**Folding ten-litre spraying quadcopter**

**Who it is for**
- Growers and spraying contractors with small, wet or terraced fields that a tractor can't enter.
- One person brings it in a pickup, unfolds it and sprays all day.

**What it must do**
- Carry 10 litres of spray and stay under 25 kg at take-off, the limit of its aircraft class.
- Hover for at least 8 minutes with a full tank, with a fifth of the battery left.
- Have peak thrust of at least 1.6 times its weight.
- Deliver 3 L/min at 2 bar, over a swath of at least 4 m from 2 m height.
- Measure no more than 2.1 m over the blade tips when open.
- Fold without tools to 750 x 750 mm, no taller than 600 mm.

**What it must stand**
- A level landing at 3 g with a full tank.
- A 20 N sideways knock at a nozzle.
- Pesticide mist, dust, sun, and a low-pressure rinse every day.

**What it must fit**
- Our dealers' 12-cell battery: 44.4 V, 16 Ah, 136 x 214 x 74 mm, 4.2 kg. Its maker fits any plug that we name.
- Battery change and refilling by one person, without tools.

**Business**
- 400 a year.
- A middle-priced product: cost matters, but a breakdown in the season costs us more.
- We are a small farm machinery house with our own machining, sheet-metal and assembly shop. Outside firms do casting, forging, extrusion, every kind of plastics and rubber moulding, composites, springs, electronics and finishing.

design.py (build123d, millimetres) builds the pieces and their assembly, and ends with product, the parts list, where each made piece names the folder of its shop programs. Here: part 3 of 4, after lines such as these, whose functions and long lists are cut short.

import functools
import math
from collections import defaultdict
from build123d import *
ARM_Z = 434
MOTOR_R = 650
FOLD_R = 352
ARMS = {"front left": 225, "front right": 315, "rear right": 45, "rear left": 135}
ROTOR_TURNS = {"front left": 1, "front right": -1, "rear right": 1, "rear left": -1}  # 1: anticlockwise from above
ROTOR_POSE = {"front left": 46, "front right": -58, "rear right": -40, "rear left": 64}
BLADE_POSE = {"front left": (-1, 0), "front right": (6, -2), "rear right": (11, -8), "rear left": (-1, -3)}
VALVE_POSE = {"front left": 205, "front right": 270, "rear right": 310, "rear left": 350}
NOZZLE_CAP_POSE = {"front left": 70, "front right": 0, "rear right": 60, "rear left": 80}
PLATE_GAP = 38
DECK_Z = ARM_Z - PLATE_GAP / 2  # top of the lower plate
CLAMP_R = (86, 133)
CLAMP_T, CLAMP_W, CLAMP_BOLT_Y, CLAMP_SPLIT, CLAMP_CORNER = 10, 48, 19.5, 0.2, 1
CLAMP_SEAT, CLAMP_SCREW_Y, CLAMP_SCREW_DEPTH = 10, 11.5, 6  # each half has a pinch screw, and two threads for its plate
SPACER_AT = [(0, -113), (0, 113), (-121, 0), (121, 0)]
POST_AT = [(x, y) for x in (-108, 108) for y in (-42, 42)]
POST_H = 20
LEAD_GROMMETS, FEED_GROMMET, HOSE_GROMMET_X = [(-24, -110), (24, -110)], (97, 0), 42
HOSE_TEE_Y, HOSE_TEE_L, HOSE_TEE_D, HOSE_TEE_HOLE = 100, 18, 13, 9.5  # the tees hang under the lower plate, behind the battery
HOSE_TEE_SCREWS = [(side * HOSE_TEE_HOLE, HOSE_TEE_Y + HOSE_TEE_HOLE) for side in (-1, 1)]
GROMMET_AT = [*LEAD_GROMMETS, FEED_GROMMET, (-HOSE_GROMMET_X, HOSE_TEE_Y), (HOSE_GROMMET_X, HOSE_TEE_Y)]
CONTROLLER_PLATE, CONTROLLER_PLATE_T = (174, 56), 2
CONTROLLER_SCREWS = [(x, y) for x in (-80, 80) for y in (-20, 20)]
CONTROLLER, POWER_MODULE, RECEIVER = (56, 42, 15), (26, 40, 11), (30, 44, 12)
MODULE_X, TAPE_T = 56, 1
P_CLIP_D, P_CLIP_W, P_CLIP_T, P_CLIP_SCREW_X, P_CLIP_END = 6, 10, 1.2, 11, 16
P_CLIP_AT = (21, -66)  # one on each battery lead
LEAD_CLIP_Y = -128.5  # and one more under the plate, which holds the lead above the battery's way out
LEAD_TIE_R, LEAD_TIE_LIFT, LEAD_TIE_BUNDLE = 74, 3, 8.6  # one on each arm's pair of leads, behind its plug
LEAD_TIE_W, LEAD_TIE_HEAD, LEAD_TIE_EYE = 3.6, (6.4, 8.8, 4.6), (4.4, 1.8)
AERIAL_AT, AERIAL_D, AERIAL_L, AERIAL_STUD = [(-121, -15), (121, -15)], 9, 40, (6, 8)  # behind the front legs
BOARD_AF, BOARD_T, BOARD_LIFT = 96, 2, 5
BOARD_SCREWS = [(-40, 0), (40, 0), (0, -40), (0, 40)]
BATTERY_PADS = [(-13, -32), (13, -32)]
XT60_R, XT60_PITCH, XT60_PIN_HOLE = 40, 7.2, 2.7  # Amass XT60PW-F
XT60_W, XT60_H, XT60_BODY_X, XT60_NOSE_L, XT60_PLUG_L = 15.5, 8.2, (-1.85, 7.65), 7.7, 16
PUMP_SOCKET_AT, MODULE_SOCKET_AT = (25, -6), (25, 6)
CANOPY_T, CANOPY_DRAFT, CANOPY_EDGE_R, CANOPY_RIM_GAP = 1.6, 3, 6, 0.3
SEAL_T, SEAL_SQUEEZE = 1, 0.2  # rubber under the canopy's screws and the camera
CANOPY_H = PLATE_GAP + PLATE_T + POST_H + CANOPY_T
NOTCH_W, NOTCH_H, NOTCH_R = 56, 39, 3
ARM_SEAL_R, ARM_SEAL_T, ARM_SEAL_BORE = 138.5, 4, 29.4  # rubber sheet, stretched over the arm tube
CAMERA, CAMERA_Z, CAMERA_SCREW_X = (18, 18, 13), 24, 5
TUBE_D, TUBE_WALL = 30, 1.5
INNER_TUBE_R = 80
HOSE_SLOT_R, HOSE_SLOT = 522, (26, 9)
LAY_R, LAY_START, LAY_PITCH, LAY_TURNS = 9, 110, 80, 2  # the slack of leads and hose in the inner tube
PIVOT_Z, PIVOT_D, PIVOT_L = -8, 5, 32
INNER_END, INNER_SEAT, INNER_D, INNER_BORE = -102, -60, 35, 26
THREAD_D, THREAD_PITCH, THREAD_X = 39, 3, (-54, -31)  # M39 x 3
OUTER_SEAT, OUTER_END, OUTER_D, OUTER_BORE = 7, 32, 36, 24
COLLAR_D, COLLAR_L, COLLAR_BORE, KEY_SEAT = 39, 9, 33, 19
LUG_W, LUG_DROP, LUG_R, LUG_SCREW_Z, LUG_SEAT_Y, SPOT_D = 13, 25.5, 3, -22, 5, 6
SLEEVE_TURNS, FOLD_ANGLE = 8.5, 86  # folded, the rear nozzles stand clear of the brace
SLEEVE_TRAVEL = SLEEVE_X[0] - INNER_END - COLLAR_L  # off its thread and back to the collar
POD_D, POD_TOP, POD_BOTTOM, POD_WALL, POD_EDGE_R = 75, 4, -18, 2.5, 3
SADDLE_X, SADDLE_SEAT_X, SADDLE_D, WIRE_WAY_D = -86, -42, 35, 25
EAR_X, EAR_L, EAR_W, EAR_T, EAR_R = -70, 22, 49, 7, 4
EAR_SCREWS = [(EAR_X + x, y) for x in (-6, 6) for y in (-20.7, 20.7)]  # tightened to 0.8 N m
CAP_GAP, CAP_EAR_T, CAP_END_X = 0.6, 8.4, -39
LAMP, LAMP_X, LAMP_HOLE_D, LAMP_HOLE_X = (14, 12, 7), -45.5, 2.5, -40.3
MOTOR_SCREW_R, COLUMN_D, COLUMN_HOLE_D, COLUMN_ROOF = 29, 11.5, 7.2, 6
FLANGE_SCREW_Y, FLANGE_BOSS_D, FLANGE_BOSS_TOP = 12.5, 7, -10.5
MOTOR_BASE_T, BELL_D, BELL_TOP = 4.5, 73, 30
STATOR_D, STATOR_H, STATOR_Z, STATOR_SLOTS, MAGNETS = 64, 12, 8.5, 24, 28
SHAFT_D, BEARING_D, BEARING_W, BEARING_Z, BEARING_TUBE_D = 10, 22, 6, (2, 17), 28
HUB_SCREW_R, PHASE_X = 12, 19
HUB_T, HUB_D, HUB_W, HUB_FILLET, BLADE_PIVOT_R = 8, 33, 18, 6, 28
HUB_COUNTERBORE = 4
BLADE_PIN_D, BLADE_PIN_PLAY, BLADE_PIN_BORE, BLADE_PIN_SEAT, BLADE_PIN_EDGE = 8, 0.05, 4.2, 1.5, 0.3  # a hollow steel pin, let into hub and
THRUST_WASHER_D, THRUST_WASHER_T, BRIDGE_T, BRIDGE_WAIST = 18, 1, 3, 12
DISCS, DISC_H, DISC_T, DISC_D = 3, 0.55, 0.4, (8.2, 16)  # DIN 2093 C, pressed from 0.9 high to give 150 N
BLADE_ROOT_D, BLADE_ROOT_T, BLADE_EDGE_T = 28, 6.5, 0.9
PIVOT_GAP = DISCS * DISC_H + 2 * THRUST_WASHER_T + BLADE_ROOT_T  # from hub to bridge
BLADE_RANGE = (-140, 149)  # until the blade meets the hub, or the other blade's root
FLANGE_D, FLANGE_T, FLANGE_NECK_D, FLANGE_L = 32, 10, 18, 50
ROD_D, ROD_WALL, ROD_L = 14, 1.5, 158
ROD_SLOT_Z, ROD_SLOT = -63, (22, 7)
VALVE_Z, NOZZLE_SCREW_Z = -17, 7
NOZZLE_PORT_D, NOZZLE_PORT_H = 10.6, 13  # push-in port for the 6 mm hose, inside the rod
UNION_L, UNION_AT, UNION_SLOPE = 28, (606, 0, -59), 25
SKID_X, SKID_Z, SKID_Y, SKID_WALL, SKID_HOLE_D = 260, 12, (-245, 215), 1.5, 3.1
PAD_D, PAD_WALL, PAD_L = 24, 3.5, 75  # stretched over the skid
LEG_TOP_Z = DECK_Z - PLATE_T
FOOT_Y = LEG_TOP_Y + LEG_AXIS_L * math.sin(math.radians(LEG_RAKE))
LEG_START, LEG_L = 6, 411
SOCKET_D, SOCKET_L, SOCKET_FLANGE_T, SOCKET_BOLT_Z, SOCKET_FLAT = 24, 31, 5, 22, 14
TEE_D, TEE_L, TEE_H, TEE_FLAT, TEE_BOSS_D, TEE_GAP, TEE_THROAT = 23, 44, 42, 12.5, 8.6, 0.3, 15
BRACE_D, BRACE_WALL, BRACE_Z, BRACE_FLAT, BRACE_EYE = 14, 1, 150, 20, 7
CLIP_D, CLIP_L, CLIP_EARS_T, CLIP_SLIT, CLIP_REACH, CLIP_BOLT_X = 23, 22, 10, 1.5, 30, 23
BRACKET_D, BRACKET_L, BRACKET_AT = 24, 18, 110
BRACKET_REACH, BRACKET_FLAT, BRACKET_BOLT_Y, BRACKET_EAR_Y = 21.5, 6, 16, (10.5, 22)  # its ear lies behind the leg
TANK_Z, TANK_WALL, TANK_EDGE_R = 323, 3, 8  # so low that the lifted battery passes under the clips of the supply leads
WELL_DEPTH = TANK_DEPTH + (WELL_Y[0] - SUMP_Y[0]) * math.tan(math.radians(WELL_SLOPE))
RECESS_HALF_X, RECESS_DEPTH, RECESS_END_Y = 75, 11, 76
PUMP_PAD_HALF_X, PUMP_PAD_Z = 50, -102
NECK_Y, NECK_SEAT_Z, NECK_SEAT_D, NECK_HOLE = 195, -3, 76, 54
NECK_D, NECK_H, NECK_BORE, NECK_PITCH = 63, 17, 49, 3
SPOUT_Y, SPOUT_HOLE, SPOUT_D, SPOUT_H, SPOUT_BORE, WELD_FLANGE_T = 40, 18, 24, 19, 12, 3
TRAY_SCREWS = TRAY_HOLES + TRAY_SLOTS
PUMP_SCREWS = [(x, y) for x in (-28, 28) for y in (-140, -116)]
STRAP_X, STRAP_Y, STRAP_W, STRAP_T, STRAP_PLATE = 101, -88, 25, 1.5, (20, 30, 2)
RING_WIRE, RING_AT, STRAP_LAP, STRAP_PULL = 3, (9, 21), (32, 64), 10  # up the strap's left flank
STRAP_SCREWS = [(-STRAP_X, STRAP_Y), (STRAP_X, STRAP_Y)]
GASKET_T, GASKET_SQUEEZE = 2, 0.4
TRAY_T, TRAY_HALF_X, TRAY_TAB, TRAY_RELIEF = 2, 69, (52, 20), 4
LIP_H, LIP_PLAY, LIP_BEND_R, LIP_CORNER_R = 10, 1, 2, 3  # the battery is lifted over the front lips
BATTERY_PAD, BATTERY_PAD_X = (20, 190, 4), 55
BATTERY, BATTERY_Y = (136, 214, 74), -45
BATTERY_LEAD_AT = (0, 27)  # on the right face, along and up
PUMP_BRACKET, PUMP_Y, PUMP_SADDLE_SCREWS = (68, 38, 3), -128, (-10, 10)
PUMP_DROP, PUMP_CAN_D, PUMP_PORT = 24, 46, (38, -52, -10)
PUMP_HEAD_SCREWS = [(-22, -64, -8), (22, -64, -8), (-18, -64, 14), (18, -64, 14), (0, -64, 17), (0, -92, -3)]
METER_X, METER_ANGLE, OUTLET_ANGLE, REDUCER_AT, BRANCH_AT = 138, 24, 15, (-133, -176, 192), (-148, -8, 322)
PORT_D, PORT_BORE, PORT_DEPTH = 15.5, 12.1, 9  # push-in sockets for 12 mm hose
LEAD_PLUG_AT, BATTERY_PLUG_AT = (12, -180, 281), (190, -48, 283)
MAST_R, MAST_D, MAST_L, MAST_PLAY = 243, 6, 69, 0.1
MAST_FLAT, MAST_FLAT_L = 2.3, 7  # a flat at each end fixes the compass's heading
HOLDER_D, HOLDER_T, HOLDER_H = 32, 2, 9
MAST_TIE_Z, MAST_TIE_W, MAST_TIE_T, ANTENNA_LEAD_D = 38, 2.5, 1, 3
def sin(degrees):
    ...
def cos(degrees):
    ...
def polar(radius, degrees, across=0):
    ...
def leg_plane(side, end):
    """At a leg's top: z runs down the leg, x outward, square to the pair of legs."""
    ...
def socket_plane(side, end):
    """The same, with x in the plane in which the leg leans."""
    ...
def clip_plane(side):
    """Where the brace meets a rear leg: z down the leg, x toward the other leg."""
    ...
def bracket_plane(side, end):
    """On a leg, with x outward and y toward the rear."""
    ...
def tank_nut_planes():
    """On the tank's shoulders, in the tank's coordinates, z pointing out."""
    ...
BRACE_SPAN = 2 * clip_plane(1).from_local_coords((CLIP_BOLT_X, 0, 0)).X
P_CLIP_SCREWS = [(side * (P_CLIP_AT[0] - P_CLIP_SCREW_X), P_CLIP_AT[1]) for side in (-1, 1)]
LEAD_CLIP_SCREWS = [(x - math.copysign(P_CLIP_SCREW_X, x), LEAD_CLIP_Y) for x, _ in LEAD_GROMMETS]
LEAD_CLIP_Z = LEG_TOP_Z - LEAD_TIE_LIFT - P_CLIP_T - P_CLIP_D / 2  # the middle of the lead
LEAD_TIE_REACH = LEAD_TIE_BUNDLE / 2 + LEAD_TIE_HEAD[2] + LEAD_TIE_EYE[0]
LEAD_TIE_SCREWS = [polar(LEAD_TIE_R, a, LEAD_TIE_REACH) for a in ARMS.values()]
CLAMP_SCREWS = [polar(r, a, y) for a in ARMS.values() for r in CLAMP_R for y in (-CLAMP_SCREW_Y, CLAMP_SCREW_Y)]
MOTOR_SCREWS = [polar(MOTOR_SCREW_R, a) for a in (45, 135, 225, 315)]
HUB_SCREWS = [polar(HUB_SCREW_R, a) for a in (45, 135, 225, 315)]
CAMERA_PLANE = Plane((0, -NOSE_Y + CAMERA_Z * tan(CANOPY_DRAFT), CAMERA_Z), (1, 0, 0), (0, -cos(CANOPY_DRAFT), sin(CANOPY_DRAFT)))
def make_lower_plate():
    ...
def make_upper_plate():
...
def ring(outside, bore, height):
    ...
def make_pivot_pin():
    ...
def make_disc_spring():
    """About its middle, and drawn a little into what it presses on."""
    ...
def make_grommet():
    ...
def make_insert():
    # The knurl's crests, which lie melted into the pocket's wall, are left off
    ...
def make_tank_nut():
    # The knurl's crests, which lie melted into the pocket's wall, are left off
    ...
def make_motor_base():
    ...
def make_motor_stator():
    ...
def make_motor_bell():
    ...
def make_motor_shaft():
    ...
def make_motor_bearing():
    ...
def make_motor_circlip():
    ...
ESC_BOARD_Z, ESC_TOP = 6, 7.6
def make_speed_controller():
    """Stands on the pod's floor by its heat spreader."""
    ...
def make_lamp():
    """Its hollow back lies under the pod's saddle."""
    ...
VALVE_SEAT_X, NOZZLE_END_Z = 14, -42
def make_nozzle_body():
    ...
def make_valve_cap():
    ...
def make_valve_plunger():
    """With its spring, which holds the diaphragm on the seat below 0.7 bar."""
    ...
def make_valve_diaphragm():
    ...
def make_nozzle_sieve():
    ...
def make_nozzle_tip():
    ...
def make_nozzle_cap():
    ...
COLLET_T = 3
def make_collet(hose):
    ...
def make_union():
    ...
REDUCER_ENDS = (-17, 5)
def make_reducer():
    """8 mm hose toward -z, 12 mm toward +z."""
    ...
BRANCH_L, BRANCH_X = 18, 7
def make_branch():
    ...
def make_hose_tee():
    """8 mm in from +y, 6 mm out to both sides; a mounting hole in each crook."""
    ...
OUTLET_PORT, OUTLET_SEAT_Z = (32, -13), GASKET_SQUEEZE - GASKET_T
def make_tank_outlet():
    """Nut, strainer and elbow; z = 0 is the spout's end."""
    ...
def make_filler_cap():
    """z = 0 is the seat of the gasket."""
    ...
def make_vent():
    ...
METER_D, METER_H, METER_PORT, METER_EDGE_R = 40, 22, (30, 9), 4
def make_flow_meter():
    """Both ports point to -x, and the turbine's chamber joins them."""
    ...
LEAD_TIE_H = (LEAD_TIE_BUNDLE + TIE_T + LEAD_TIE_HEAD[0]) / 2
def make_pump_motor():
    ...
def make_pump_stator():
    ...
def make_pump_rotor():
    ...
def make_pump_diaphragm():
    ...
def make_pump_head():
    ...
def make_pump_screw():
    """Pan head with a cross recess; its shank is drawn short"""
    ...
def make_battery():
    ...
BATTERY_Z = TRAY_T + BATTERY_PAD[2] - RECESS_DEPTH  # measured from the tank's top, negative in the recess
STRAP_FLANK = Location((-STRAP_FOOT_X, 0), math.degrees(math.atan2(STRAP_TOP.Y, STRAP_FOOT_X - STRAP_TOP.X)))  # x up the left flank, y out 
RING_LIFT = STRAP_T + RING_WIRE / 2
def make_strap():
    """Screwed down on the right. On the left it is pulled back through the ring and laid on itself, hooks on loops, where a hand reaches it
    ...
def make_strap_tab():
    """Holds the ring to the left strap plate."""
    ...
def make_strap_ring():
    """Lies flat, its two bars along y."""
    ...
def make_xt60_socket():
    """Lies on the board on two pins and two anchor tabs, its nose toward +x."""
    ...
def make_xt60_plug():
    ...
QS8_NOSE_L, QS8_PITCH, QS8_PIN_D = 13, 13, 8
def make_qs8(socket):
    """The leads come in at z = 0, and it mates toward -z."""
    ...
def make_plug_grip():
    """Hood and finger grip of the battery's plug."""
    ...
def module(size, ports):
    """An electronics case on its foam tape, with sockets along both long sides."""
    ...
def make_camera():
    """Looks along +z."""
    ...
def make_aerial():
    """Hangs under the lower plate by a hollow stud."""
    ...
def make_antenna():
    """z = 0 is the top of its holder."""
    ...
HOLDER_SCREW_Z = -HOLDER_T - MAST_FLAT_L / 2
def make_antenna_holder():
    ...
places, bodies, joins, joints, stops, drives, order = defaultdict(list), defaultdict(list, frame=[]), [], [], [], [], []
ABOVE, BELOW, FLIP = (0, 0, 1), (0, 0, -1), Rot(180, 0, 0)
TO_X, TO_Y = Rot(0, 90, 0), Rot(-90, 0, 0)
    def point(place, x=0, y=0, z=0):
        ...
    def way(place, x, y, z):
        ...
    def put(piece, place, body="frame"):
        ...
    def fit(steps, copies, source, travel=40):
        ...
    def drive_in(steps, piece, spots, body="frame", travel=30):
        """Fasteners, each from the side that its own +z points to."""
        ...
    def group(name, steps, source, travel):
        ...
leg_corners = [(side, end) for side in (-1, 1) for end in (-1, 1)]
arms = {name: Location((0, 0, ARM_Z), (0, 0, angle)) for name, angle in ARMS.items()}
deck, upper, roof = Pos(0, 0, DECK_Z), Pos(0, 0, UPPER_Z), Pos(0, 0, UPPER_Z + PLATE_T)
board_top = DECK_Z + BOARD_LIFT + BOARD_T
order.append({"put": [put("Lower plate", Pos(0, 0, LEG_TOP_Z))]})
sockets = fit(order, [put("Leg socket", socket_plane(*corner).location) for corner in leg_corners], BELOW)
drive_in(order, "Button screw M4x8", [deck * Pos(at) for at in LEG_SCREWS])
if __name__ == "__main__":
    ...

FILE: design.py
    joins += [[grommet, "Lower plate-1", "snap"] for grommet in drive_in(order, "Grommet", [deck * Pos(at) for at in GROMMET_AT], travel=10)]
    drive_in(order, "Frame spacer", [deck * Pos(at) for at in SPACER_AT])
    drive_in(order, "Button screw M3x8", [Pos(*at, LEG_TOP_Z) * FLIP for at in SPACER_AT])
    drive_in(order, "Tee post", [Pos(*at, LEG_TOP_Z) * FLIP for at in HOSE_TEE_SCREWS])
    drive_in(order, "Button screw M3x8", [deck * Pos(at) for at in HOSE_TEE_SCREWS])
    hose_tees = {end: Pos(0, HOSE_TEE_Y, LEG_TOP_Z - POST_H - (k + 0.5) * HOSE_TEE_D) for k, end in enumerate((1, -1))}  # for the rear arms, and under it for the front ones
    for tee in hose_tees.values():
        fit(order, [put("Hose tee", tee)], BELOW)
    drive_in(order, "Screw M3x35", [Pos(*at, LEG_TOP_Z - POST_H - 2 * HOSE_TEE_D) * FLIP for at in HOSE_TEE_SCREWS], travel=40)
    aerials = [Pos(*at, LEG_TOP_Z) for at in AERIAL_AT]
    fit(order, [put("Aerial", aerial) for aerial in aerials], BELOW)
    drive_in(order, "Aerial nut", [deck * Pos(at) for at in AERIAL_AT], travel=10)
    drive_in(order, "Board spacer", [deck * Pos(at) for at in BOARD_SCREWS])
    steps = [{"put": [put("Distribution board", deck * Pos(0, 0, BOARD_LIFT))]}]
    xt60 = [arm * Pos(XT60_R, 0, board_top - ARM_Z) for arm in arms.values()]
    xt60_sockets = drive_in(steps, "Arm socket", xt60)
    group("board", steps, ABOVE, 30)
    drive_in(order, "Screw M3x10", [Pos(*at, board_top) for at in BOARD_SCREWS])
    p_clips = [deck * Location((side * P_CLIP_AT[0], P_CLIP_AT[1], BOARD_LIFT), (0, 0, 90 + 90 * side)) for side in (-1, 1)]
    drive_in(order, "Clip spacer", [deck * Pos(at) for at in P_CLIP_SCREWS])
    drive_in(order, "P-clip", p_clips)

    drive_in(order, "Screw M4x16", [clip * Pos(P_CLIP_SCREW_X, 0, 2 * P_CLIP_T) for clip in p_clips])
    drive_in(order, "Locknut M4", [Pos(*at, LEG_TOP_Z) * FLIP for at in P_CLIP_SCREWS], travel=10)
    lead_clips = [Location((x, LEAD_CLIP_Y, LEG_TOP_Z - LEAD_TIE_LIFT), (0, 0, 90 + math.copysign(90, x))) * FLIP for x, _ in LEAD_GROMMETS]
    drive_in(order, "Tie spacer", [Pos(*at, LEG_TOP_Z) * FLIP for at in LEAD_CLIP_SCREWS])
    drive_in(order, "P-clip", lead_clips)
    drive_in(order, "Screw M4x16", [clip * Pos(P_CLIP_SCREW_X, 0, 2 * P_CLIP_T) for clip in lead_clips])
    drive_in(order, "Locknut M4", [deck * Pos(at) for at in LEAD_CLIP_SCREWS], travel=10)
    for socket, place in zip(xt60_sockets, xt60):
        plug, = fit(order, [put("Arm plug", place * Pos(XT60_BODY_X[1], 0, XT60_H / 2))], way(place, 1, 0, 0), 10)
        joins += [[socket, "Distribution board-1", "solder"], [plug, socket, "press"]]  # spring contacts hold the plug, and the tie behind it takes the leads' pull
    lead_ties = {name: arm * Pos(LEAD_TIE_R, 0, DECK_Z + LEAD_TIE_LIFT - ARM_Z) for name, arm in arms.items()}
    drive_in(order, "Tie spacer", [deck * Pos(at) for at in LEAD_TIE_SCREWS])
    drive_in(order, "Lead tie", lead_ties.values())
    drive_in(order, "Button screw M4x8", [tie * Pos(0, LEAD_TIE_REACH, LEAD_TIE_EYE[1]) for tie in lead_ties.values()])
    inner_tubes = {}
    for name, arm in arms.items():  # each tube takes its clamps on the bench; their screws are drawn tight last, through the plates
        clamps = [arm * Pos(r, 0, 0) * Plane.YZ.location * Rot(0, 0, turn) for turn in (180, 0) for r in CLAMP_R]
        inner_tubes[name] = put("Inner tube", arm * Pos(INNER_TUBE_R, 0, 0))
        steps = [{"put": [inner_tubes[name]]}]
        for clamp in clamps:
            half, = fit(steps, [put("Root clamp", clamp)], way(clamp, 0, 1, 0))
            joins.append([half, inner_tubes[name], "clamp"])
        drive_in(steps, "Screw M3x16", [clamp * Pos(-CLAMP_BOLT_Y, CLAMP_SEAT, 0) * TO_Y for clamp in clamps])
        drive_in(steps, "Set screw M3x5", [clamps[0] * Pos(0, PLATE_GAP / 2 - 0.3, 0) * TO_Y], travel=10)
        group(f"{name} root", steps, ABOVE, 45)
        drive_in(order, "Button screw M3x8", [arm * Pos(r, y, LEG_TOP_Z - ARM_Z) * FLIP for r in CLAMP_R for y in (-CLAMP_SCREW_Y, CLAMP_SCREW_Y)], travel=12)
    steps = [{"put": [put("Upper plate", upper)]}]
    drive_in(steps, "Canopy post", [roof * Pos(at) for at in POST_AT])
    drive_in(steps, "Button screw M3x8", [upper * Pos(at) * FLIP for at in POST_AT])
    group("upper plate", steps, ABOVE, 40)
    drive_in(order, "Button screw M3x8", [roof * Pos(at) for at in SPACER_AT + CLAMP_SCREWS])

    # Legs
    legs = {}
    for corner in leg_corners:
        leg, socket = leg_plane(*corner).location, socket_plane(*corner).location
        legs[corner], = fit(order, [put("Leg A" if corner[0] == corner[1] else "Leg B", leg)], way(leg, 0, 0, 1))
        drive_in(order, "Screw M4x35", [socket * Pos(SOCKET_FLAT, 0, SOCKET_BOLT_Z) * TO_X], travel=40)
        drive_in(order, "Locknut M4", [socket * Pos(-SOCKET_FLAT, 0, SOCKET_BOLT_Z) * TO_X * FLIP], travel=11)
        holder, = fit(order, [put("Tank bracket", bracket_plane(*corner).location)], way(leg, 0, 0, 1), LEG_L - BRACKET_AT + 20)
        joins.append([holder, legs[corner], "clamp"])

    # Tank, with its pump, tray and strap
    tank = Pos(0, 0, TANK_Z)
    bracket, outlet = tank * Pos(0, PUMP_Y, PUMP_PAD_Z), tank * Pos(0, SPOUT_Y, -WELL_DEPTH - SPOUT_H) * Rot(0, 0, OUTLET_ANGLE)
    pump, cap = bracket * Pos(0, 0, -PUMP_BRACKET[2] - PUMP_DROP), tank * Pos(0, NECK_Y, NECK_SEAT_Z + NECK_H + GASKET_T - GASKET_SQUEEZE)
    steps = [{"put": [put("Pump motor", pump), put("Pump stator", pump), put("Pump head", pump), put("Pump diaphragm", pump), put("Pump rotor", pump, "pump rotor"),
                      *(put("Pump screw", pump * Location(at, (90, 0, 0))) for at in PUMP_HEAD_SCREWS)]}]
    fit(steps, [put("Pump bracket", bracket)], ABOVE)
    drive_in(steps, "Countersunk screw M3x8", [bracket * Pos(0, y, -0.04) for y in PUMP_SADDLE_SCREWS])
    order.append({"group": "pump", "steps": steps})
    steps = [{"put": [put("Filler cap", cap, "filler cap")]}]
    fit(steps, [put("Gasket", cap, "filler cap")], BELOW, 20)
    drive_in(steps, "Vent", [cap], "filler cap")
    order.append({"group": "filler cap", "steps": steps})
    joins += [["Gasket-1", "Filler cap-1", "press"], ["Vent-1", "Filler cap-1", "snap"]]
    steps = [{"put": [put("Tank", tank)]}]
    stubs = drive_in(steps, "Filler neck", [tank * Pos(0, NECK_Y, NECK_SEAT_Z)]) + drive_in(steps, "Spout", [tank * Pos(0, SPOUT_Y, -WELL_DEPTH) * FLIP])
    joins += [[stub, "Tank-1", "weld"] for stub in stubs]  # spun in by friction, so each flange is fused all over
    inserts = drive_in(steps, "Insert", [tank * Location((x, y, z), (90 - 90 * side, 0, 0)) for x, y, z, side in TANK_POCKETS], travel=12)
    inserts += drive_in(steps, "Tank nut", [tank * plane.location for plane in tank_nut_planes()])
    joins += [[insert, "Tank-1", "press"] for insert in inserts]  # pressed in hot, so that the plastic flows into their knurls
    fit(steps, [put("Tank outlet", outlet), put("Outlet washer", outlet * Pos(0, 0, OUTLET_SEAT_Z))], BELOW, 45)
    fit(steps, ["@pump"], BELOW)
    drive_in(steps, "Flanged screw M4x10", [tank * Pos(x, y, PUMP_PAD_Z - PUMP_BRACKET[2]) * FLIP for x, y in PUMP_SCREWS])
    fit(steps, [put("Battery tray", tank * Pos(0, 0, -RECESS_DEPTH))], ABOVE)
    drive_in(steps, "Flanged screw M4x10", [tank * Pos(*at, TRAY_T - RECESS_DEPTH) for at in TRAY_SCREWS])
    pads = drive_in(steps, "Battery pad", [tank * Pos(x, BATTERY_Y, TRAY_T - RECESS_DEPTH) for x in (-BATTERY_PAD_X, BATTERY_PAD_X)])
    joins += [[pad, "Battery tray-1", "glue"] for pad in pads]
    strap = tank * Pos(0, STRAP_Y, 0)
    buckle = strap * Plane.XZ.location * STRAP_FLANK * Pos(sum(RING_AT) / 2, RING_LIFT) * TO_Y
    fit(steps, [put("Strap", strap), put("Strap tab", strap), put("Strap ring", buckle)], ABOVE)
    drive_in(steps, "Strap plate", [tank * Pos(*at, STRAP_T) for at in STRAP_SCREWS])
    drive_in(steps, "Screw M4x12", [tank * Pos(*at, STRAP_T + STRAP_PLATE[2]) for at in STRAP_SCREWS])
    fit(steps, ["@filler cap"], ABOVE)
    group("tank", steps, BELOW, 340)
    drive_in(order, "Screw M5x40", [bracket_plane(*corner).location * Pos(BRACKET_FLAT, BRACKET_BOLT_Y, 0) * TO_X for corner in leg_corners], travel=50)
    joints += [{"name": "pump", "type": "hinge", "on": "frame", "moves": "pump rotor", "at": point(pump), "axis": [0, 1, 0]},
               {"name": "filler cap", "type": "screw", "on": "frame", "moves": "filler cap", "at": point(cap), "axis": [0, 0, 1], "pitch": NECK_PITCH,
                "range": [0, 1800], "comes_out": True}]
    drives.append({"joint": "pump", "by": ["Pump motor-1", "Pump rotor-1"], "rated": 0.15, "peak": 0.25, "speed": 18000})

    # Brace and skids
    clips = {side: clip_plane(side).location for side in (-1, 1)}
    for side, clip in clips.items():
        copy, = fit(order, [put("Brace clip", clip)], way(clip, 0, 0, 1), 160)
        joins.append([copy, legs[side, 1], "clamp"])
    eyes = [Vector(point(clip, CLIP_BOLT_X)) for clip in clips.values()]
    brace = Plane((eyes[0] + eyes[1]) / 2, (1, 0, 0), way(clips[1], 0, -1, 0)).offset(CLIP_EARS_T / 2 + BRACE_WALL).location
    fit(order, [put("Brace", brace)], way(brace, 0, -1 if way(brace, 0, 1, 0)[2] > 0 else 1, 0), 30)
    drive_in(order, "Screw M4x18", [brace * Pos(side * BRACE_SPAN / 2, 0, BRACE_WALL) for side in clips])
    drive_in(order, "Locknut M4", [brace * Pos(side * BRACE_SPAN / 2, 0, -BRACE_WALL - CLIP_EARS_T) * FLIP for side in clips])
    for side in (-1, 1):
        bolts, outward = [], leg_plane(side, 1).x_dir
        skid = Plane((side * SKID_X, SKID_Y[0], SKID_Z), (0, 1, 0), outward).location
        copy, = fit(order, [put("Skid", skid)], BELOW)
        for end in (-1, 1):
            tee = Plane((side * SKID_X, end * FOOT_Y, SKID_Z), (0, end, 0), outward * side * end).location
            drive_in(order, "Tee half A", [tee])
            drive_in(order, "Tee half B", [tee * FLIP])
            bolts += [Plane(point(tee, *at), z_dir=outward).location for at in TEE_BOLTS]
        drive_in(order, "Screw M3x30", [bolt * Pos(0, 0, TEE_FLAT) for bolt in bolts], travel=35)
        drive_in(order, "Locknut M3", [bolt * Pos(0, 0, -TEE_FLAT) * FLIP for bolt in bolts], travel=7)
        for end, x in ((-1, 1), (1, SKID_L - PAD_L - 1)):
            pad, = fit(order, [put("Skid pad", skid * Pos(x, 0, 0))], (0, end, 0), PAD_L + 5)
            joins.append([pad, copy, "press"])

    # Arms. Leads and hose are drawn through each before its pod goes on, which the order can't list
    unions = {}
    for name, arm in arms.items():
        outer, sleeve_body, rotor = f"{name} arm", f"{name} sleeve", f"{name} rotor"
        fold, pod, outward = arm * Pos(FOLD_R, 0, 0), arm * Pos(MOTOR_R, 0, 0), way(arm, 1, 0, 0)

        seal_piece = {"rear right": "Antenna seal", "front left": "Camera seal"}.get(name, "Arm seal")
        seal, = fit(order, [put(seal_piece, arm * Pos(ARM_SEAL_R, 0, 0))], outward, 160)
        joins.append([seal, inner_tubes[name], "press"])
        steps = [{"put": [put("Inner hinge", fold)]}]
        inner_half = steps[0]["put"][0]
        sleeve, = fit(steps, [put("Lock sleeve", fold, sleeve_body)], way(arm, -1, 0, 0), 100)
        collar, = fit(steps, [put("Mast foot" if name == "rear right" else "Hinge collar", fold * Pos(INNER_END, 0, 0))], way(arm, -1, 0, 0), 20)
        group(f"{name} hinge", steps, outward, 60)
        drive_in(order, "Button screw M3x6", [fold * Pos(INNER_KEY_X, KEY_SEAT, 0) * TO_Y], travel=10)
        drive_in(order, "Screw M3x12", [fold * Pos(INNER_KEY_X, LUG_SEAT_Y, LUG_SCREW_Z) * TO_Y])
        outer_half, = fit(order, [put("Outer hinge", fold, outer)], outward, 40)
        pin, = drive_in(order, "Pivot pin", [fold * Pos(0, -PIVOT_L / 2, PIVOT_Z) * TO_Y], travel=40)
        drive_in(order, "Set screw M3x3", [fold * Pos(0, 0, PIVOT_Z - PIVOT_D / 2 - 3) * FLIP], travel=15)
        outer_tube, = fit(order, [put("Outer tube", fold * Pos(OUTER_SEAT, 0, 0), outer)], outward)
        grommet, = fit(order, [put("Hose grommet", arm * Pos(HOSE_SLOT_R, 0, 0), outer)], BELOW, 10)
        drive_in(order, "Button screw M3x6", [fold * Pos(OUTER_KEY_X, KEY_SEAT, 0) * TO_Y], outer, 10)
        drive_in(order, "Screw M3x12", [fold * Pos(OUTER_KEY_X, LUG_SEAT_Y, LUG_SCREW_Z) * TO_Y], outer)

        motor, flange = pod * Pos(0, 0, POD_TOP), pod * Pos(0, 0, POD_BOTTOM)
        spin = pod * Rot(0, 0, ROTOR_POSE[name] - ARMS[name]) * Pos(0, 0, POD_TOP)
        steps = [{"put": [put("Pod", pod, outer)]}]
        drum = steps[0]["put"][0]
        esc, = drive_in(steps, "Speed controller", [flange * Pos(0, 0, POD_WALL)], outer)
        lamp, = fit(steps, [put("Lamp", pod * Pos(LAMP_X, 0, 0), outer)], BELOW, 15)
        base, stator, bell = put("Motor base", motor, outer), put("Motor stator", motor, outer), put("Motor bell", spin, rotor)
        fit(steps, [base, stator, bell, put("Motor shaft", spin, rotor), put("Motor circlip", spin * Pos(0, 0, BEARING_Z[0] - 1), rotor),
                    *(put("Motor bearing", motor * Pos(0, 0, z), outer) for z in BEARING_Z)], ABOVE, 20)
        drive_in(steps, "Screw M3x10", [motor * Pos(*at, -COLUMN_ROOF) * FLIP for at in MOTOR_SCREWS], outer)
        fit(steps, [put("Rod flange", flange, outer)], BELOW)
        drive_in(steps, "Screw M3x16", [flange * Pos(0, y, -FLANGE_T) * FLIP for y in (-FLANGE_SCREW_Y, FLANGE_SCREW_Y)], outer)
        fit(steps, [put("Drop rod", flange * TO_X, outer)], BELOW, 60)
        drive_in(steps, "Set screw M3x10", [flange * Pos(FLANGE_D / 2, 0, -FLANGE_T / 2) * TO_X], outer, 15)
        nozzle = flange * Pos(0, 0, -ROD_L) * Rot(0, 0, VALVE_POSE[name] - ARMS[name])
        valve, tip = nozzle * Pos(VALVE_SEAT_X, 0, VALVE_Z), nozzle * Pos(0, 0, NOZZLE_END_Z) * Rot(0, 0, -VALVE_POSE[name])
        fit(steps, [put("Nozzle body", nozzle, outer), *(put(part, valve, outer) for part in ("Valve cap", "Valve plunger", "Valve diaphragm")),
                    put("Nozzle collet", nozzle * Pos(0, 0, NOZZLE_PORT_H), outer), put("Nozzle sieve", tip, outer), put("Nozzle tip", tip, outer),
                    put("Nozzle cap", tip * Rot(0, 0, NOZZLE_CAP_POSE[name]), outer)], BELOW, 20)
        drive_in(steps, "Set screw M3x6", [nozzle * Pos(-ROD_D / 2 - 6, 0, NOZZLE_SCREW_Z) * TO_X * FLIP], outer, 10)
        group(f"{name} pod", steps, outward, 50)
        pod_cap, = drive_in(order, "Pod cap", [pod], outer)
        drive_in(order, "Button screw M3x6", [pod * Pos(EAR_X, 0, -KEY_SEAT) * FLIP], outer, 10)  # sets the motor's axis upright, and keeps the pod on
        drive_in(order, "Screw M3x14", [pod * Pos(*at, CAP_GAP + CAP_EAR_T) for at in EAR_SCREWS], outer)
        unions[name] = arm * Pos(UNION_AT) * Rot(0, 90 + UNION_SLOPE, 0)
        fit(order, [put("Union", unions[name], outer), *(put("Union collet", unions[name] * turn * Pos(0, 0, UNION_L / 2), outer) for turn in (Pos(), FLIP))], BELOW)
        joins += [[collar, inner_half, "clamp"], [inner_half, inner_tubes[name], "clamp"], [pin, inner_half, "press"], [grommet, outer_tube, "snap"],
                  [outer_half, outer_tube, "glue"],  # epoxy fills the short socket from end to end, and its collar is pinched while that cures
                  [drum, outer_tube, "clamp"], [pod_cap, outer_tube, "clamp"],
                  [esc, drum, "glue"], [lamp, drum, "glue"]]  # both are bedded in silicone

        hub = spin * Pos(0, 0, BELL_TOP)
        drive_in(order, "Hub", [hub], rotor)
        drive_in(order, "Screw M3x8", [hub * Pos(*at, HUB_T - HUB_COUNTERBORE) for at in HUB_SCREWS], rotor)
        pivots = [hub * Rot(0, 0, a) * Pos(BLADE_PIVOT_R, 0, HUB_T) for a in (0, 180)]
        drive_in(order, "Blade pin", [pivot * Pos(0, 0, -BLADE_PIN_SEAT) for pivot in pivots], rotor)
        for k in range(DISCS):
            fit(order, [put("Disc spring", pivot * Pos(0, 0, (k + 0.5) * DISC_H) * Rot(180 * (k + 1), 0, 0), rotor) for pivot in pivots], ABOVE)
        seats = [pivot * Pos(0, 0, DISCS * DISC_H) for pivot in pivots]
        washers = drive_in(order, "Thrust washer", seats, rotor)
        turns, blades = ROTOR_TURNS[name], []
        for k, (seat, swung) in enumerate(zip(seats, BLADE_POSE[name]), 1):
            root, body = seat * Location((0, 0, THRUST_WASHER_T + BLADE_ROOT_T / 2), (0, 0, swung)), f"{name} blade {k}"
            bush, blade = put("Blade bush", root, body), put("Blade CCW" if turns > 0 else "Blade CW", root, body)
            group(body, [{"put": [bush]}, {"put": [blade], "from": list(ABOVE), "travel": 20}], ABOVE, 30)
            joins.append([blade, bush, "overmould"])
            blades.append(blade)
        drive_in(order, "Thrust washer", [seat * Pos(0, 0, THRUST_WASHER_T + BLADE_ROOT_T) for seat in seats], rotor)
        drive_in(order, "Bridge", [hub * Pos(0, 0, HUB_T + PIVOT_GAP)], rotor)
        drive_in(order, "Blade screw", [pivot * Pos(0, 0, PIVOT_GAP + BRIDGE_T) for pivot in pivots], rotor)

        crosswise = (ARMS[name] + 90 - ROTOR_POSE[name] + 180) % 360 - 180
        stowed = {rotor: crosswise, f"{name} blade 1": 90 - BLADE_POSE[name][0], f"{name} blade 2": -90 - BLADE_POSE[name][1], f"{name} lock": -360 * SLEEVE_TURNS}
        joints += [{"name": f"{name} lock", "type": "screw", "on": "frame", "moves": sleeve_body, "at": point(fold), "axis": outward, "pitch": THREAD_PITCH,
                    "range": [-360 * SLEEVE_TRAVEL / THREAD_PITCH, 0]},  # once off its thread the sleeve only slides
                   {"name": f"{name} fold", "type": "hinge", "on": "frame", "moves": outer, "at": point(fold, 0, 0, PIVOT_Z), "axis": way(arm, 0, 1, 0),
                    "range": [0, FOLD_ANGLE], "after": stowed, "holds_by": [sleeve, outer_half]},
                   {"name": rotor, "type": "hinge", "on": outer, "moves": rotor, "at": point(motor), "axis": [0, 0, 1]}]
        joints += [{"name": f"{name} blade {k}", "type": "hinge", "on": rotor, "moves": f"{name} blade {k}", "at": point(pivot), "axis": [0, 0, 1],
                    "range": sorted(turns * end - swung for end in BLADE_RANGE), "holds_by": [washer, blade]}
                   for k, (pivot, swung, washer, blade) in enumerate(zip(pivots, BLADE_POSE[name], washers, blades), 1)]
        stops += [{"joint": f"{name} fold", "at": at, "between": [outer_half, inner_half]} for at in (0, FOLD_ANGLE)]
        drives.append({"joint": rotor, "by": [base, bell], "rated": 2, "peak": 3.2, "speed": 39000})

    # Electronics, canopy and battery
    shelf = roof * Pos(0, 0, CONTROLLER_PLATE_T)
    fit(order, [put("Controller plate", roof)], ABOVE)
    drive_in(order, "Button screw M3x5", [shelf * Pos(at) for at in CONTROLLER_SCREWS])
    modules = fit(order, [put("Flight controller", shelf), put("Power module", shelf * Pos(MODULE_X, 0, 0)), put("Receiver", shelf * Pos(-MODULE_X, 0, 0))], ABOVE)
    joins += [[copy, "Controller plate-1", "glue"] for copy in modules]  # double-sided foam tape, which peels off
    mast = arms["rear right"] * Pos(MAST_R, 0, 0)
    antenna, mast_tie = mast * Pos(0, 0, MAST_Z + MAST_L + HOLDER_T), mast * Pos(0, 0, MAST_TIE_Z) * Rot(0, 0, -60)
    drive_in(order, "Mast", [mast * Pos(0, 0, MAST_Z)])
    drive_in(order, "Set screw M3x4", [mast * Pos(0, MAST_FLAT + 4, MAST_SCREW_Z) * TO_Y], travel=10)
    fit(order, [put("Antenna", antenna), put("Antenna holder", antenna)], ABOVE)
    drive_in(order, "Set screw M3x4", [antenna * Pos(0, MAST_FLAT + 4, HOLDER_SCREW_Z) * TO_Y], travel=10)
    order.append({"put": [put("Mast tie", mast_tie)], "in_place": "tied"})
    joins.append(["Mast tie-1", "Mast-1", "tie"])
    camera = deck * CAMERA_PLANE.offset(SEAL_T - SEAL_SQUEEZE).location
    steps = [{"put": [put("Canopy", deck)]}]
    fit(steps, [put("Camera", camera), put("Camera pad", camera)], way(camera, 0, 0, 1), 20)
    drive_in(steps, "Button screw M2.5x8", [camera * Pos(x, 0, SEAL_SQUEEZE - SEAL_T - CANOPY_T) * FLIP for x in (-CAMERA_SCREW_X, CAMERA_SCREW_X)], travel=10)
    group("canopy", steps, ABOVE, 80)
    drive_in(order, "Sealing washer", [deck * Pos(*at, CANOPY_H) for at in POST_AT])
    drive_in(order, "Button screw M3x8", [deck * Pos(*at, CANOPY_H + SEAL_T - SEAL_SQUEEZE) for at in POST_AT])
    battery, lift = tank * Pos(0, BATTERY_Y, BATTERY_Z), LIP_H - TRAY_T - BATTERY_PAD[2] + 0.5
    order.append({"put": [put("Battery", battery)], "path": [[0, 0, lift], [0, -250, 0]], "aside": {"Strap-1": [0, 0, lift]}})  # over the lips, under the slackened strap
    joins.append(["Strap-1", "Battery-1", "tie"])

    # Flow meter and fittings. Reducer, branch, unions and the two big plugs are carried by their hoses and leads, which are only lines here
    tie = Pos(brace.position + Vector(METER_X, 0, (BRACE_D + METER_H) / 2))
    meter, reducer = tie * Rot(0, 0, METER_ANGLE), Pos(REDUCER_AT) * Rot(0, 0, -15) * TO_X
    branch = Pos(BRANCH_AT) * Rot(0, 12, 0)
    lead_plug, battery_plug = Pos(LEAD_PLUG_AT), Pos(BATTERY_PLUG_AT) * Rot(0, -12, 0) * Rot(0, 0, -90)
    fit(order, [put("Flow meter", meter)], ABOVE, 10)
    order.append({"put": [put("Cable tie", tie)], "in_place": "tied"})
    joins += [["Cable tie-1", "Flow meter-1", "tie"], ["Cable tie-1", "Brace-1", "tie"]]
    fit(order, [put("Reducer", reducer), put("Reducer collet", reducer * Pos(0, 0, REDUCER_ENDS[1]))], (0, -1, 0))
    fit(order, [put("Branch", branch), put("Branch collet", branch * FLIP * Pos(0, 0, BRANCH_L)),
                *(put("Branch collet", branch * Pos(x, 0, BRANCH_L)) for x in (-BRANCH_X, BRANCH_X))], (-1, 0, 0))
    fit(order, [put("Lead plug", lead_plug)], (0, -1, 0))
    fit(order, [put("Battery plug", battery_plug), put("Plug grip", battery_plug)], (1, 0, 0))

    # Rails: 44.4 V from the battery through the QS8-S plug (110 A continuous), which is the isolator (8 AWG; 85 A in hover, 210 A for a second), to the distribution board;
    #   5 V, 3 A from the power module to the flight controller, and from there to receiver, antenna and flow meter; the receiver feeds the camera.
    # Each motor: three 12 AWG phase leads (29 A in hover, 60 A peak) from its speed controller (80 A peak), which has a 12 AWG pair from an XT60 socket
    #   (21 A in hover, 52 A peak) and a pulse lead from the flight controller, and lights the arm's lamp.
    # Pump: a pair from an XT30 socket (2 A) and a pulse lead. Flow meter: a pulse lead to the controller. These three share a sleeve beside the tank.
    # Radio: the receiver takes the pilot's commands and sends down the camera's video, through a coaxial lead to each of two aerials.
    # The battery's own protection is the main fuse; pump and power module have theirs on the board.
    # Stop: disarming ends the pulses, and loss of radio starts the flight home; pulling the QS8-S plug cuts all drives.
    # The XT30 and signal plugs are not drawn, and a pair or three-core lead is one line
    # Liquid: sump, 12 mm hose, flow meter, pump, reducer, 8 mm hose, branch, two tees, 6 mm hoses through the arms, nozzles.
    #   Every joint lies outside the canopy; the 6 mm hoses pass under it in one length.
    cables = []

    def at(place, spot, heading, body="frame"):
        return [body, point(place, *spot), way(place, *Vector(heading).normalized())]

    def lead(d, finish, *through):
        cables.append({"d": d, "finish": finish, "through": list(through)})

    world, RED, BLACK, HOSE = Pos(), "red rubber", "black rubber", "#e6e0dc plastic"
    OUT, port_z = (1, 0, 0), TAPE_T + CONTROLLER[2] / 2
    for name, arm in arms.items():
        outer, side, end = f"{name} arm", round(math.copysign(1, cos(ARMS[name]))), round(math.copysign(1, sin(ARMS[name])))

        def lane(clock, y, z):
            """Wide turns in the inner tube, which draw tight and give 30 mm as the arm folds; then over the tongue into the outer tube."""
            turns = [at(arm, (LAY_START + LAY_PITCH * a / 360, *polar(LAY_R, clock + a)), (LAY_PITCH / math.tau, *polar(LAY_R, clock + a + 90)))
                     for a in range(0, 360 * LAY_TURNS + 1, 90)]
            return turns + [at(arm, (FOLD_R - 16, y, z), OUT), at(arm, (FOLD_R + 14, y, z), OUT, outer)]

        esc_z = POD_BOTTOM + POD_WALL + ESC_TOP
        for y, colour in ((1, RED), (-1, BLACK)):
            lead(4.2, colour, at(arm, (XT60_R + XT60_BODY_X[1] + XT60_PLUG_L, y * XT60_PITCH / 2, board_top + XT60_H / 2 - ARM_Z), OUT),
                 at(lead_ties[name], (0, y * LEAD_TIE_BUNDLE / 4, LEAD_TIE_H), OUT), *lane(90 - 105 * y, 6.5 * y, 1.5),
                 at(arm, (HOSE_SLOT_R, 7 * y, 0), OUT, outer), at(arm, (MOTOR_R - 48, 5.5 * y, -4.5), OUT, outer), at(arm, (MOTOR_R - 17, 5.5 * y, esc_z + 2), OUT, outer))
        lead(2.5, BLACK, at(shelf, (side * 20, end * CONTROLLER[1] / 2, port_z), (0, end, 0)), at(arm, (56, side * end * 8, 17), (1, 0, -0.7)),
             at(arm, (INNER_TUBE_R - 2, side * end * 5.5, 9.5), OUT), *lane(90 - 45 * side * end, side * end * 4.5, 8.3),
             at(arm, (HOSE_SLOT_R, 0, 7), OUT, outer), at(arm, (MOTOR_R - 48, 0, -4), OUT, outer), at(arm, (MOTOR_R - 17, 0, esc_z + 1.2), OUT, outer))
        for y in (-5, 0, 5):
            lead(4.2, BLACK, at(arm, (MOTOR_R + PHASE_X, y, esc_z), ABOVE, outer), at(arm, (MOTOR_R + PHASE_X, y, POD_TOP + STATOR_Z - 2.5), ABOVE, outer))
        lead(2, BLACK, at(arm, (MOTOR_R + LAMP_HOLE_X, 0, -SADDLE_D / 2), ABOVE, outer), at(arm, (MOTOR_R + LAMP_HOLE_X, 0, 1 - TUBE_D / 2), ABOVE, outer),
             at(arm, (MOTOR_R - 34, 0, esc_z - 1), OUT, outer), at(arm, (MOTOR_R - 22.5, 0, esc_z - 1), OUT, outer))
        tee, rise = hose_tees[end], HOSE_GROMMET_X - 4 * end
        feed = [at(tee, (side * 8, 0, 0), (side, 0, 0)), at(tee, (side * 20, 0, 0), (side, 0, 0)), at(tee, (side * rise, 0, rise - 20), ABOVE),
                at(world, (side * rise, HOSE_TEE_Y, DECK_Z), ABOVE)]
        if end > 0:
            feed += [at(world, (side * 29, 82, 434), (-side * 0.55, -0.8, 0.1)), at(world, (side * 14, 57, 436), (0, -1, 0)), at(world, (side * 31, 38.5, 437), (side, 0, 0))]
        else:
            feed += [at(world, (side * 31, 77, 445), (-side * 0.6, -0.8, 0.1)), at(world, (side * 11, 30, 445), (0, -1, 0)), at(world, (side * 11, 5, 443), (0, -1, 0)),
                     at(arm, (45, 0, 6), OUT)]
        lead(6, HOSE, *feed, at(arm, (INNER_TUBE_R, -side * end, 6), OUT), *lane(90, 0, 2.5), at(arm, (HOSE_SLOT_R - 45, 0, -1), (1, 0, -0.1), outer),
             at(arm, (HOSE_SLOT_R, 0, -TUBE_D / 2 + 0.5), (1, 0, -0.62), outer), at(unions[name], (0, 0, -UNION_L / 2 - COLLET_T), ABOVE, outer),
             at(unions[name], (0, 0, UNION_L / 2 + COLLET_T), ABOVE, outer), at(arm, (MOTOR_R - ROD_D / 2 + 0.5, 0, POD_BOTTOM + ROD_SLOT_Z + 1), (1, 0, -1.1), outer),
             at(arm, (MOTOR_R + 0.5, 0, POD_BOTTOM + ROD_SLOT_Z - 22), BELOW, outer), at(arm, (MOTOR_R, 0, POD_BOTTOM - ROD_L + NOZZLE_PORT_H + COLLET_T), BELOW, outer),
             at(arm, (MOTOR_R, 0, POD_BOTTOM - ROD_L + 1), BELOW, outer))

    for (x, y), clip, (hole_x, hole_y), pole, colour in zip(BATTERY_PADS, p_clips, LEAD_GROMMETS, (-QS8_PITCH / 2, QS8_PITCH / 2), (RED, BLACK)):
        held = Vector(point(clip, 0, 0, P_CLIP_T + P_CLIP_D / 2))
        lead(6, colour, at(world, (x, y, board_top + 3), (0, -1, 0.15)), *(at(world, held + Vector(0, end * P_CLIP_W / 2, 0), (0, -1, 0)) for end in (1, -1)),
             at(world, (hole_x, hole_y + 20, DECK_Z + 9), (0, -1, -0.2)), at(world, (hole_x, hole_y + 1, DECK_Z - 1.5), (0, -1, -1.1)),
             *(at(world, (hole_x, lead_y, LEAD_CLIP_Z), (0, -1, 0)) for lead_y in (LEAD_CLIP_Y + P_CLIP_W / 2, LEAD_CLIP_Y - P_CLIP_W / 2, -148)), at(world, (hole_x * 0.8, -175, 382), (0, -0.2, -1)),
             at(lead_plug, (pole, 0, 45), (0.05, 0, -1)), at(lead_plug, (pole, 0, 0), BELOW))
    lead(15, BLACK, at(battery, (BATTERY[0] / 2 + 3, *BATTERY_LEAD_AT), OUT), at(world, (148, -43, 333), (1, 0, -0.7)), at(battery_plug, (0, 0, 10), (0, -0.3, -1)))

    feed, hang = FEED_GROMMET[0], Vector(2, 8, -108)
    sleeve_top = Pos(147, -112, 322)

    def sleeved(x, y):
        return at(sleeve_top, (x, y, 0), hang), at(sleeve_top, hang + Vector(x, y), hang)

    lead(14, BLACK, *sleeved(0, 0))
    lead(5, BLACK, at(world, (*PUMP_SOCKET_AT, board_top + 11), ABOVE), at(world, (48, -6, 446), OUT), at(world, (feed, -4, DECK_Z), (0.3, 0, -1)),
         at(world, (104, -40, 372), (0.2, -1, -0.4)), at(world, (118, -88, 354), (0.7, -1, -0.4)), *sleeved(-3, -1.5),
         at(world, (126, -100, 196), (-1, 0, 0.05)), at(world, (62, -104, 193), (-1, -0.1, 0)), at(pump, (PUMP_CAN_D / 2, 22, 0), (-1, 0, 0)))
    lead(3, BLACK, at(shelf, (10, -CONTROLLER[1] / 2, port_z), (0, -1, 0)), at(world, (11, -36, 458), (0.2, 0, -1)), at(world, (26, -27, 447), (1, 0.7, 0)),
         at(world, (72, -1, 449), (1, 0.1, -0.1)), at(world, (feed + 4, 1, DECK_Z), (0.2, 0, -1)), at(world, (109, -38, 376), (0.2, -1, -0.4)), at(world, (123, -86, 358), (0.7, -1, -0.4)), *sleeved(3, -2.5),
         at(world, (128, -97, 191), (-1, 0.2, 0.05)), at(world, (62, -99, 192), (-1, -0.1, 0)), at(pump, (PUMP_CAN_D / 2, 27, 0), (-1, 0, 0)))
    lead(3, BLACK, at(shelf, (10, CONTROLLER[1] / 2, port_z), (0, 1, 0)), at(world, (11, 35, 459), (0.2, 0, -1)), at(world, (20, 19, 451), (0.7, -1, 0)),
         at(world, (58, 7, 448), (1, 0, -0.2)),
         at(world, (feed - 1, 4, DECK_Z), (0.3, 0, -1)), at(world, (109, -36, 370), (0.2, -1, -0.4)), at(world, (123, -84, 352), (0.7, -1, -0.4)), *sleeved(2, 3.5),
         at(world, (150, -78, 196), (0, 1, 0)), at(world, (148, 40, 196), (0, 1, 0)), at(tie, (8, -8, METER_H / 2), (0, 0.6, -1)))
    lead(4, RED, at(world, (*MODULE_SOCKET_AT, board_top + 11), ABOVE), at(world, (31, 22, 446), (0.4, 1, 0.3)), at(world, (40, 35, 458), (0.5, 0.2, 1)),
         at(shelf, (MODULE_X - 5, POWER_MODULE[1] / 2, 7), (0, -1, 0)))
    lead(3, BLACK, at(shelf, (MODULE_X - POWER_MODULE[0] / 2, 0, 6), (-1, 0, 0)), at(shelf, (CONTROLLER[0] / 2, 0, 6), (-1, 0, 0)))
    lead(3, BLACK, at(shelf, (-MODULE_X + RECEIVER[0] / 2, 0, 6), OUT), at(shelf, (-CONTROLLER[0] / 2, 0, 6), OUT))
    gap = (NOTCH_W + CLAMP_W) / 4  # between clamp and canopy
    rear, front = arms["rear right"], arms["front left"]
    beside = (MAST_D + ANTENNA_LEAD_D) / 2
    lead(ANTENNA_LEAD_D, BLACK, at(mast_tie, (9, 0, MAST_Z + MAST_L - MAST_TIE_Z), (1, 0, -1.2)), at(mast_tie, (15, 0, 32), BELOW), at(mast_tie, (beside, 0, 2), BELOW),
         at(mast_tie, (beside, 0, -1.5), BELOW), at(mast, (-3, -12, 25), (-0.7, -0.5, -1)),
         at(rear, (195, -19, -2), (-1, -0.1, -0.2)), at(rear, (150, -gap, -8), (-1, 0, 0)), at(rear, (124, -gap - 0.3, -8), (-1, 0, 0)), at(rear, (80, -30, 2), (-1, 0, 0.3)),
         at(rear, (58, -12, 12), (-0.5, 1, 0.1)), at(rear, (50, 20, 15), (-0.3, 1, 0.4)), at(world, (4, 44, 461), (-0.6, -0.6, 0.4)), at(shelf, (0, CONTROLLER[1] / 2, port_z), (0, -1, 0)))
    radio = shelf * Pos(-MODULE_X, 0, TAPE_T + RECEIVER[2] / 2)
    lead(2, BLACK, at(camera, (-CAMERA[0] / 2 - 6, 0, CAMERA[2] / 2), (-1, 0, 0)), at(world, (-58, -140, 426), (-1, 0.1, -0.3)),
         at(front, (152, gap + 5, -14), (-0.3, -1, 0)), at(front, (143, gap, -14), (-1, 0, 0)), at(front, (124, gap + 0.3, -14), (-1, 0, 0)), at(front, (80, 30, 2), (-1, 0, 0.3)),
         at(world, (-22, -47, 455), (-0.3, 0.6, 1)), at(world, (-42, -42, 464), (-1, 0.3, 0)), at(radio, (5, -RECEIVER[1] / 2, 0), (0, 1, 0)))
    left, right = (at(aerial, (0, 0, AERIAL_STUD[1]), ABOVE) for aerial in aerials)
    lead(1.5, BLACK, left, at(world, (-100, -5, 442), (1, 0.5, 0.2)), at(world, (-52, 22, 448), (1, 0.6, 0.1)), at(world, (-40, 35, 456), (0, 0.6, 1)),
         at(world, (-48, 38, 464), (-1, -0.3, 0)), at(radio, (5, RECEIVER[1] / 2, 0), (0, -1, 0)))
    lead(1.5, BLACK, right, at(world, (100, -18, 451), (-1, 0, 0)), at(world, (40, -16, 451.5), (-1, 0, 0)), at(world, (-24, -22, 451.5), (-1, -0.4, 0)), at(world, (-41, -34, 456), (-0.6, -0.4, 1)),
         at(world, (-54, -36, 462), (-1, 0.1, 0.1)), at(radio, (-5, -RECEIVER[1] / 2, 0), (0, 1, 0)))

    lead(12, HOSE, at(outlet, (OUTLET_PORT[0], 0, OUTLET_PORT[1]), OUT), at(meter, (-METER_PORT[0], METER_PORT[1], 0), OUT))
    lead(12, HOSE, at(meter, (-METER_PORT[0], -METER_PORT[1], 0), (-1, 0, 0)), at(world, (90, 12, 171), (-0.15, -1, 0.08)), at(world, (70, -140, 181), (-0.15, -1, 0.1)), at(pump, PUMP_PORT, (-1, 0, 0)))
    lead(12, HOSE, at(pump, (-PUMP_PORT[0], *PUMP_PORT[1:]), (-1, 0, 0)), at(reducer, (0, 0, -REDUCER_ENDS[0]), BELOW), at(reducer, (0, 0, 0), BELOW))
    lead(8, HOSE, at(reducer, (0, 0, -4), BELOW), at(reducer, (0, 0, REDUCER_ENDS[0]), BELOW),
         at(world, (-176, -138, 208), (-0.2, 1, 0.6)), at(world, (-160, -76, 240), (0.1, 1, 0.4)), at(branch, (0, 0, -BRANCH_L - COLLET_T - 6), ABOVE), at(branch, (0, 0, -6), ABOVE))
    climbs = {1: [((-130, 0, 386), (0.4, 0.3, 1)), ((-98, 16, 402), (0.8, 1, 0)), ((-82, 62, 398), (0.1, 1, -0.2))],
              -1: [((-117, -2, 376), (0.5, 0.3, 1)), ((-92, 20, 390), (0.6, 1, 0)), ((-80, 62, 384), (0.1, 1, -0.2))]}  # on both sides of the left legs
    for end, climb in climbs.items():
        tee, x = hose_tees[end], -end * BRANCH_X
        lead(8, HOSE, at(branch, (x, 0, 8), ABOVE), at(branch, (x, 0, BRANCH_L + COLLET_T + 2), ABOVE), *(at(world, *each) for each in climb),
             at(tee, (-68, 16, 0), (0.1, 1, 0)), at(tee, (-32, 50, 0), OUT), at(tee, (0, HOSE_TEE_L + 2, 0), (0, -1, 0)), at(tee, (0, 6, 0), (0, -1, 0)))

    def copies(piece, shape):
        return [place * shape for place in places[piece]]

    assembly = Compound(children=[
        *copies("Lower plate", make_lower_plate()),  # Lower plate
        *copies("Upper plate", make_upper_plate()),  # Upper plate
        *copies("Controller plate", make_controller_plate()),  # Controller plate
        *copies("Root clamp", make_root_clamp()),  # Root clamp
        *copies("Distribution board", make_distribution_board()),  # Distribution board
        *copies("Canopy", make_canopy()),  # Canopy
        *copies("Arm seal", make_arm_seal()),  # Arm seal
        *copies("Antenna seal", make_arm_seal((-gap, -8, ANTENNA_LEAD_D))),  # Antenna seal
        *copies("Camera seal", make_arm_seal((gap, -14, 2))),  # Camera seal
        *copies("Inner tube", make_inner_tube()),  # Inner tube
        *copies("Outer tube", make_outer_tube()),  # Outer tube
        *copies("Inner hinge", make_inner_hinge()),  # Inner hinge
        *copies("Outer hinge", make_outer_hinge()),  # Outer hinge
        *copies("Lock sleeve", make_lock_sleeve()),  # Lock sleeve
        *copies("Hinge collar", make_hinge_collar()),  # Hinge collar
        *copies("Pod", make_pod()),  # Pod
        *copies("Pod cap", make_pod_cap()),  # Pod cap
        *copies("Hub", make_hub()),  # Hub
        *copies("Bridge", make_bridge()),  # Bridge
        *copies("Blade pin", make_blade_pin()),  # Blade pin
        *copies("Blade bush", make_blade_bush()),  # Blade bush
        *copies("Blade CCW", make_blade_ccw()),  # Blade CCW
        *copies("Blade CW", make_blade_cw()),  # Blade CW
        *copies("Rod flange", make_rod_flange()),  # Rod flange
        *copies("Drop rod", make_drop_rod()),  # Drop rod
        *copies("Mast foot", make_mast_foot()),  # Mast foot
        *copies("Mast", make_mast()),  # Mast
        *copies("Leg socket", make_leg_socket()),  # Leg socket
        *copies("Leg A", make_leg_a()),  # Leg A
        *copies("Leg B", make_leg_b()),  # Leg B
        *copies("Skid", make_skid()),  # Skid
        *copies("Tee half A", make_tee_half_a()),  # Tee half A
        *copies("Tee half B", make_tee_half_b()),  # Tee half B
        *copies("Skid pad", make_skid_pad()),  # Skid pad
        *copies("Brace", make_brace()),  # Brace
        *copies("Brace clip", make_brace_clip()),  # Brace clip
        *copies("Tank bracket", make_tank_bracket()),  # Tank bracket
        *copies("Tank", make_tank()),  # Tank
        *copies("Filler cap", make_filler_cap()),  # Filler cap
        *copies("Gasket", make_gasket()),  # Gasket
        *copies("Battery tray", make_battery_tray()),  # Battery tray
        *copies("Battery pad", make_battery_pad()),  # Battery pad
        *copies("Strap plate", make_strap_plate()),  # Strap plate
        *copies("Pump bracket", make_pump_bracket()),  # Pump bracket
        *copies("Motor base", make_motor_base()),  # Motor base
        *copies("Motor stator", make_motor_stator()),  # Motor stator
        *copies("Motor bell", make_motor_bell()),  # Motor bell
        *copies("Motor shaft", make_motor_shaft()),  # Motor shaft
        *copies("Motor circlip", make_motor_circlip()),  # Motor circlip
        *copies("Motor bearing", make_motor_bearing()),  # Motor bearing
        *copies("Speed controller", make_speed_controller()),  # Speed controller
        *copies("Lamp", make_lamp()),  # Lamp
        *copies("Blade screw", button_screw(4, 20)),  # Blade screw
        *copies("Pivot pin", make_pivot_pin()),  # Pivot pin
        *copies("Nozzle body", make_nozzle_body()),  # Nozzle body
        *copies("Valve cap", make_valve_cap()),  # Valve cap
        *copies("Valve plunger", make_valve_plunger()),  # Valve plunger
        *copies("Valve diaphragm", make_valve_diaphragm()),  # Valve diaphragm
        *copies("Nozzle collet", ring(NOZZLE_PORT_D - 0.6, 6.1, COLLET_T)),  # Nozzle collet
        *copies("Nozzle sieve", make_nozzle_sieve()),  # Nozzle sieve
        *copies("Nozzle tip", make_nozzle_tip()),  # Nozzle tip
        *copies("Nozzle cap", make_nozzle_cap()),  # Nozzle cap
        *copies("Branch", make_branch()),  # Branch
        *copies("Hose tee", make_hose_tee()),  # Hose tee
        *copies("Flow meter", make_flow_meter()),  # Flow meter
        *copies("Tank outlet", make_tank_outlet()),  # Tank outlet
        *copies("Vent", make_vent()),  # Vent
        *copies("Tank nut", make_tank_nut()),  # Tank nut
        *copies("Pump motor", make_pump_motor()),  # Pump motor
        *copies("Pump stator", make_pump_stator()),  # Pump stator
        *copies("Pump rotor", make_pump_rotor()),  # Pump rotor
        *copies("Pump diaphragm", make_pump_diaphragm()),  # Pump diaphragm
        *copies("Pump head", make_pump_head()),  # Pump head
        *copies("Pump screw", make_pump_screw()),  # Pump screw
        *copies("Battery", make_battery()),  # Battery
        *copies("Strap", make_strap()),  # Strap
        *copies("Strap tab", make_strap_tab()),  # Strap tab
        *copies("Strap ring", make_strap_ring()),  # Strap ring
        *copies("Plug grip", make_plug_grip()),  # Plug grip
        *copies("Camera", make_camera()),  # Camera
        *copies("Antenna", make_antenna()),  # Antenna
        *copies("Antenna holder", make_antenna_holder()),  # Antenna holder
        *copies("Aerial", make_aerial()),  # Aerial
        *copies("Aerial nut", make_aerial_nut()),  # Aerial nut
        *copies("Grommet", make_grommet()),  # Grommet
        *copies("Thrust washer", ring(THRUST_WASHER_D, DISC_D[0], THRUST_WASHER_T)),  # Thrust washer
        *copies("Disc spring", make_disc_spring()),  # Disc spring
        *copies("Union", make_union()),  # Union
        *copies("Union collet", make_collet(6)),  # Union collet
        *copies("Reducer", make_reducer()),  # Reducer
        *copies("Reducer collet", ring(PORT_D + 1, PORT_BORE, 12)),  # Reducer collet
        *copies("Branch collet", make_collet(8)),  # Branch collet
        *copies("Outlet washer", ring(22, SPOUT_BORE - 0.6, GASKET_T)),  # Outlet washer
        *copies("Insert", make_insert()),  # Insert
        *copies("Arm socket", make_xt60_socket()),  # Arm socket
        *copies("Arm plug", make_xt60_plug()),  # Arm plug
        *copies("Lead plug", make_qs8(socket=False)),  # Lead plug
        *copies("Battery plug", make_qs8(socket=True)),  # Battery plug
        *copies("Flight controller", module(CONTROLLER, 5)),  # Flight controller
        *copies("Power module", module(POWER_MODULE, 2)),  # Power module
        *copies("Receiver", module(RECEIVER, 2)),  # Receiver
        *copies("Board spacer", ring(6, 3.2, BOARD_LIFT)),  # Board spacer
        *copies("Frame spacer", ring(6, 3, PLATE_GAP)),  # Frame spacer
        *copies("Canopy post", ring(6, 3, POST_H)),  # Canopy post
        *copies("Tee post", ring(6, 3, POST_H)),  # Tee post
        *copies("Countersunk screw M3x8", countersunk_screw(8)),  # Countersunk screw M3x8
        *copies("Screw M3x8", socket_screw(3, 8)),  # Screw M3x8
        *copies("Screw M3x10", socket_screw(3, 10)),  # Screw M3x10
        *copies("Screw M3x12", socket_screw(3, 12)),  # Screw M3x12
        *copies("Screw M3x14", socket_screw(3, 14)),  # Screw M3x14
        *copies("Screw M3x16", socket_screw(3, 16)),  # Screw M3x16
        *copies("Screw M3x30", socket_screw(3, 30)),  # Screw M3x30
        *copies("Screw M3x35", socket_screw(3, 35)),  # Screw M3x35
        *copies("Screw M4x12", socket_screw(4, 12)),  # Screw M4x12
        *copies("Screw M4x16", socket_screw(4, 16)),  # Screw M4x16
        *copies("Screw M4x18", socket_screw(4, 18)),  # Screw M4x18
        *copies("Screw M4x35", socket_screw(4, 35)),  # Screw M4x35
        *copies("Screw M5x40", socket_screw(5, 40)),  # Screw M5x40
        *copies("Button screw M2.5x8", button_screw(2.5, 8)),  # Button screw M2.5x8
        *copies("Button screw M3x5", button_screw(3, 5)),  # Button screw M3x5
        *copies("Button screw M3x6", button_screw(3, 6)),  # Button screw M3x6
        *copies("Button screw M3x8", button_screw(3, 8)),  # Button screw M3x8
        *copies("Button screw M4x8", button_screw(4, 8)),  # Button screw M4x8
        *copies("Flanged screw M4x10", flanged_screw(10)),  # Flanged screw M4x10
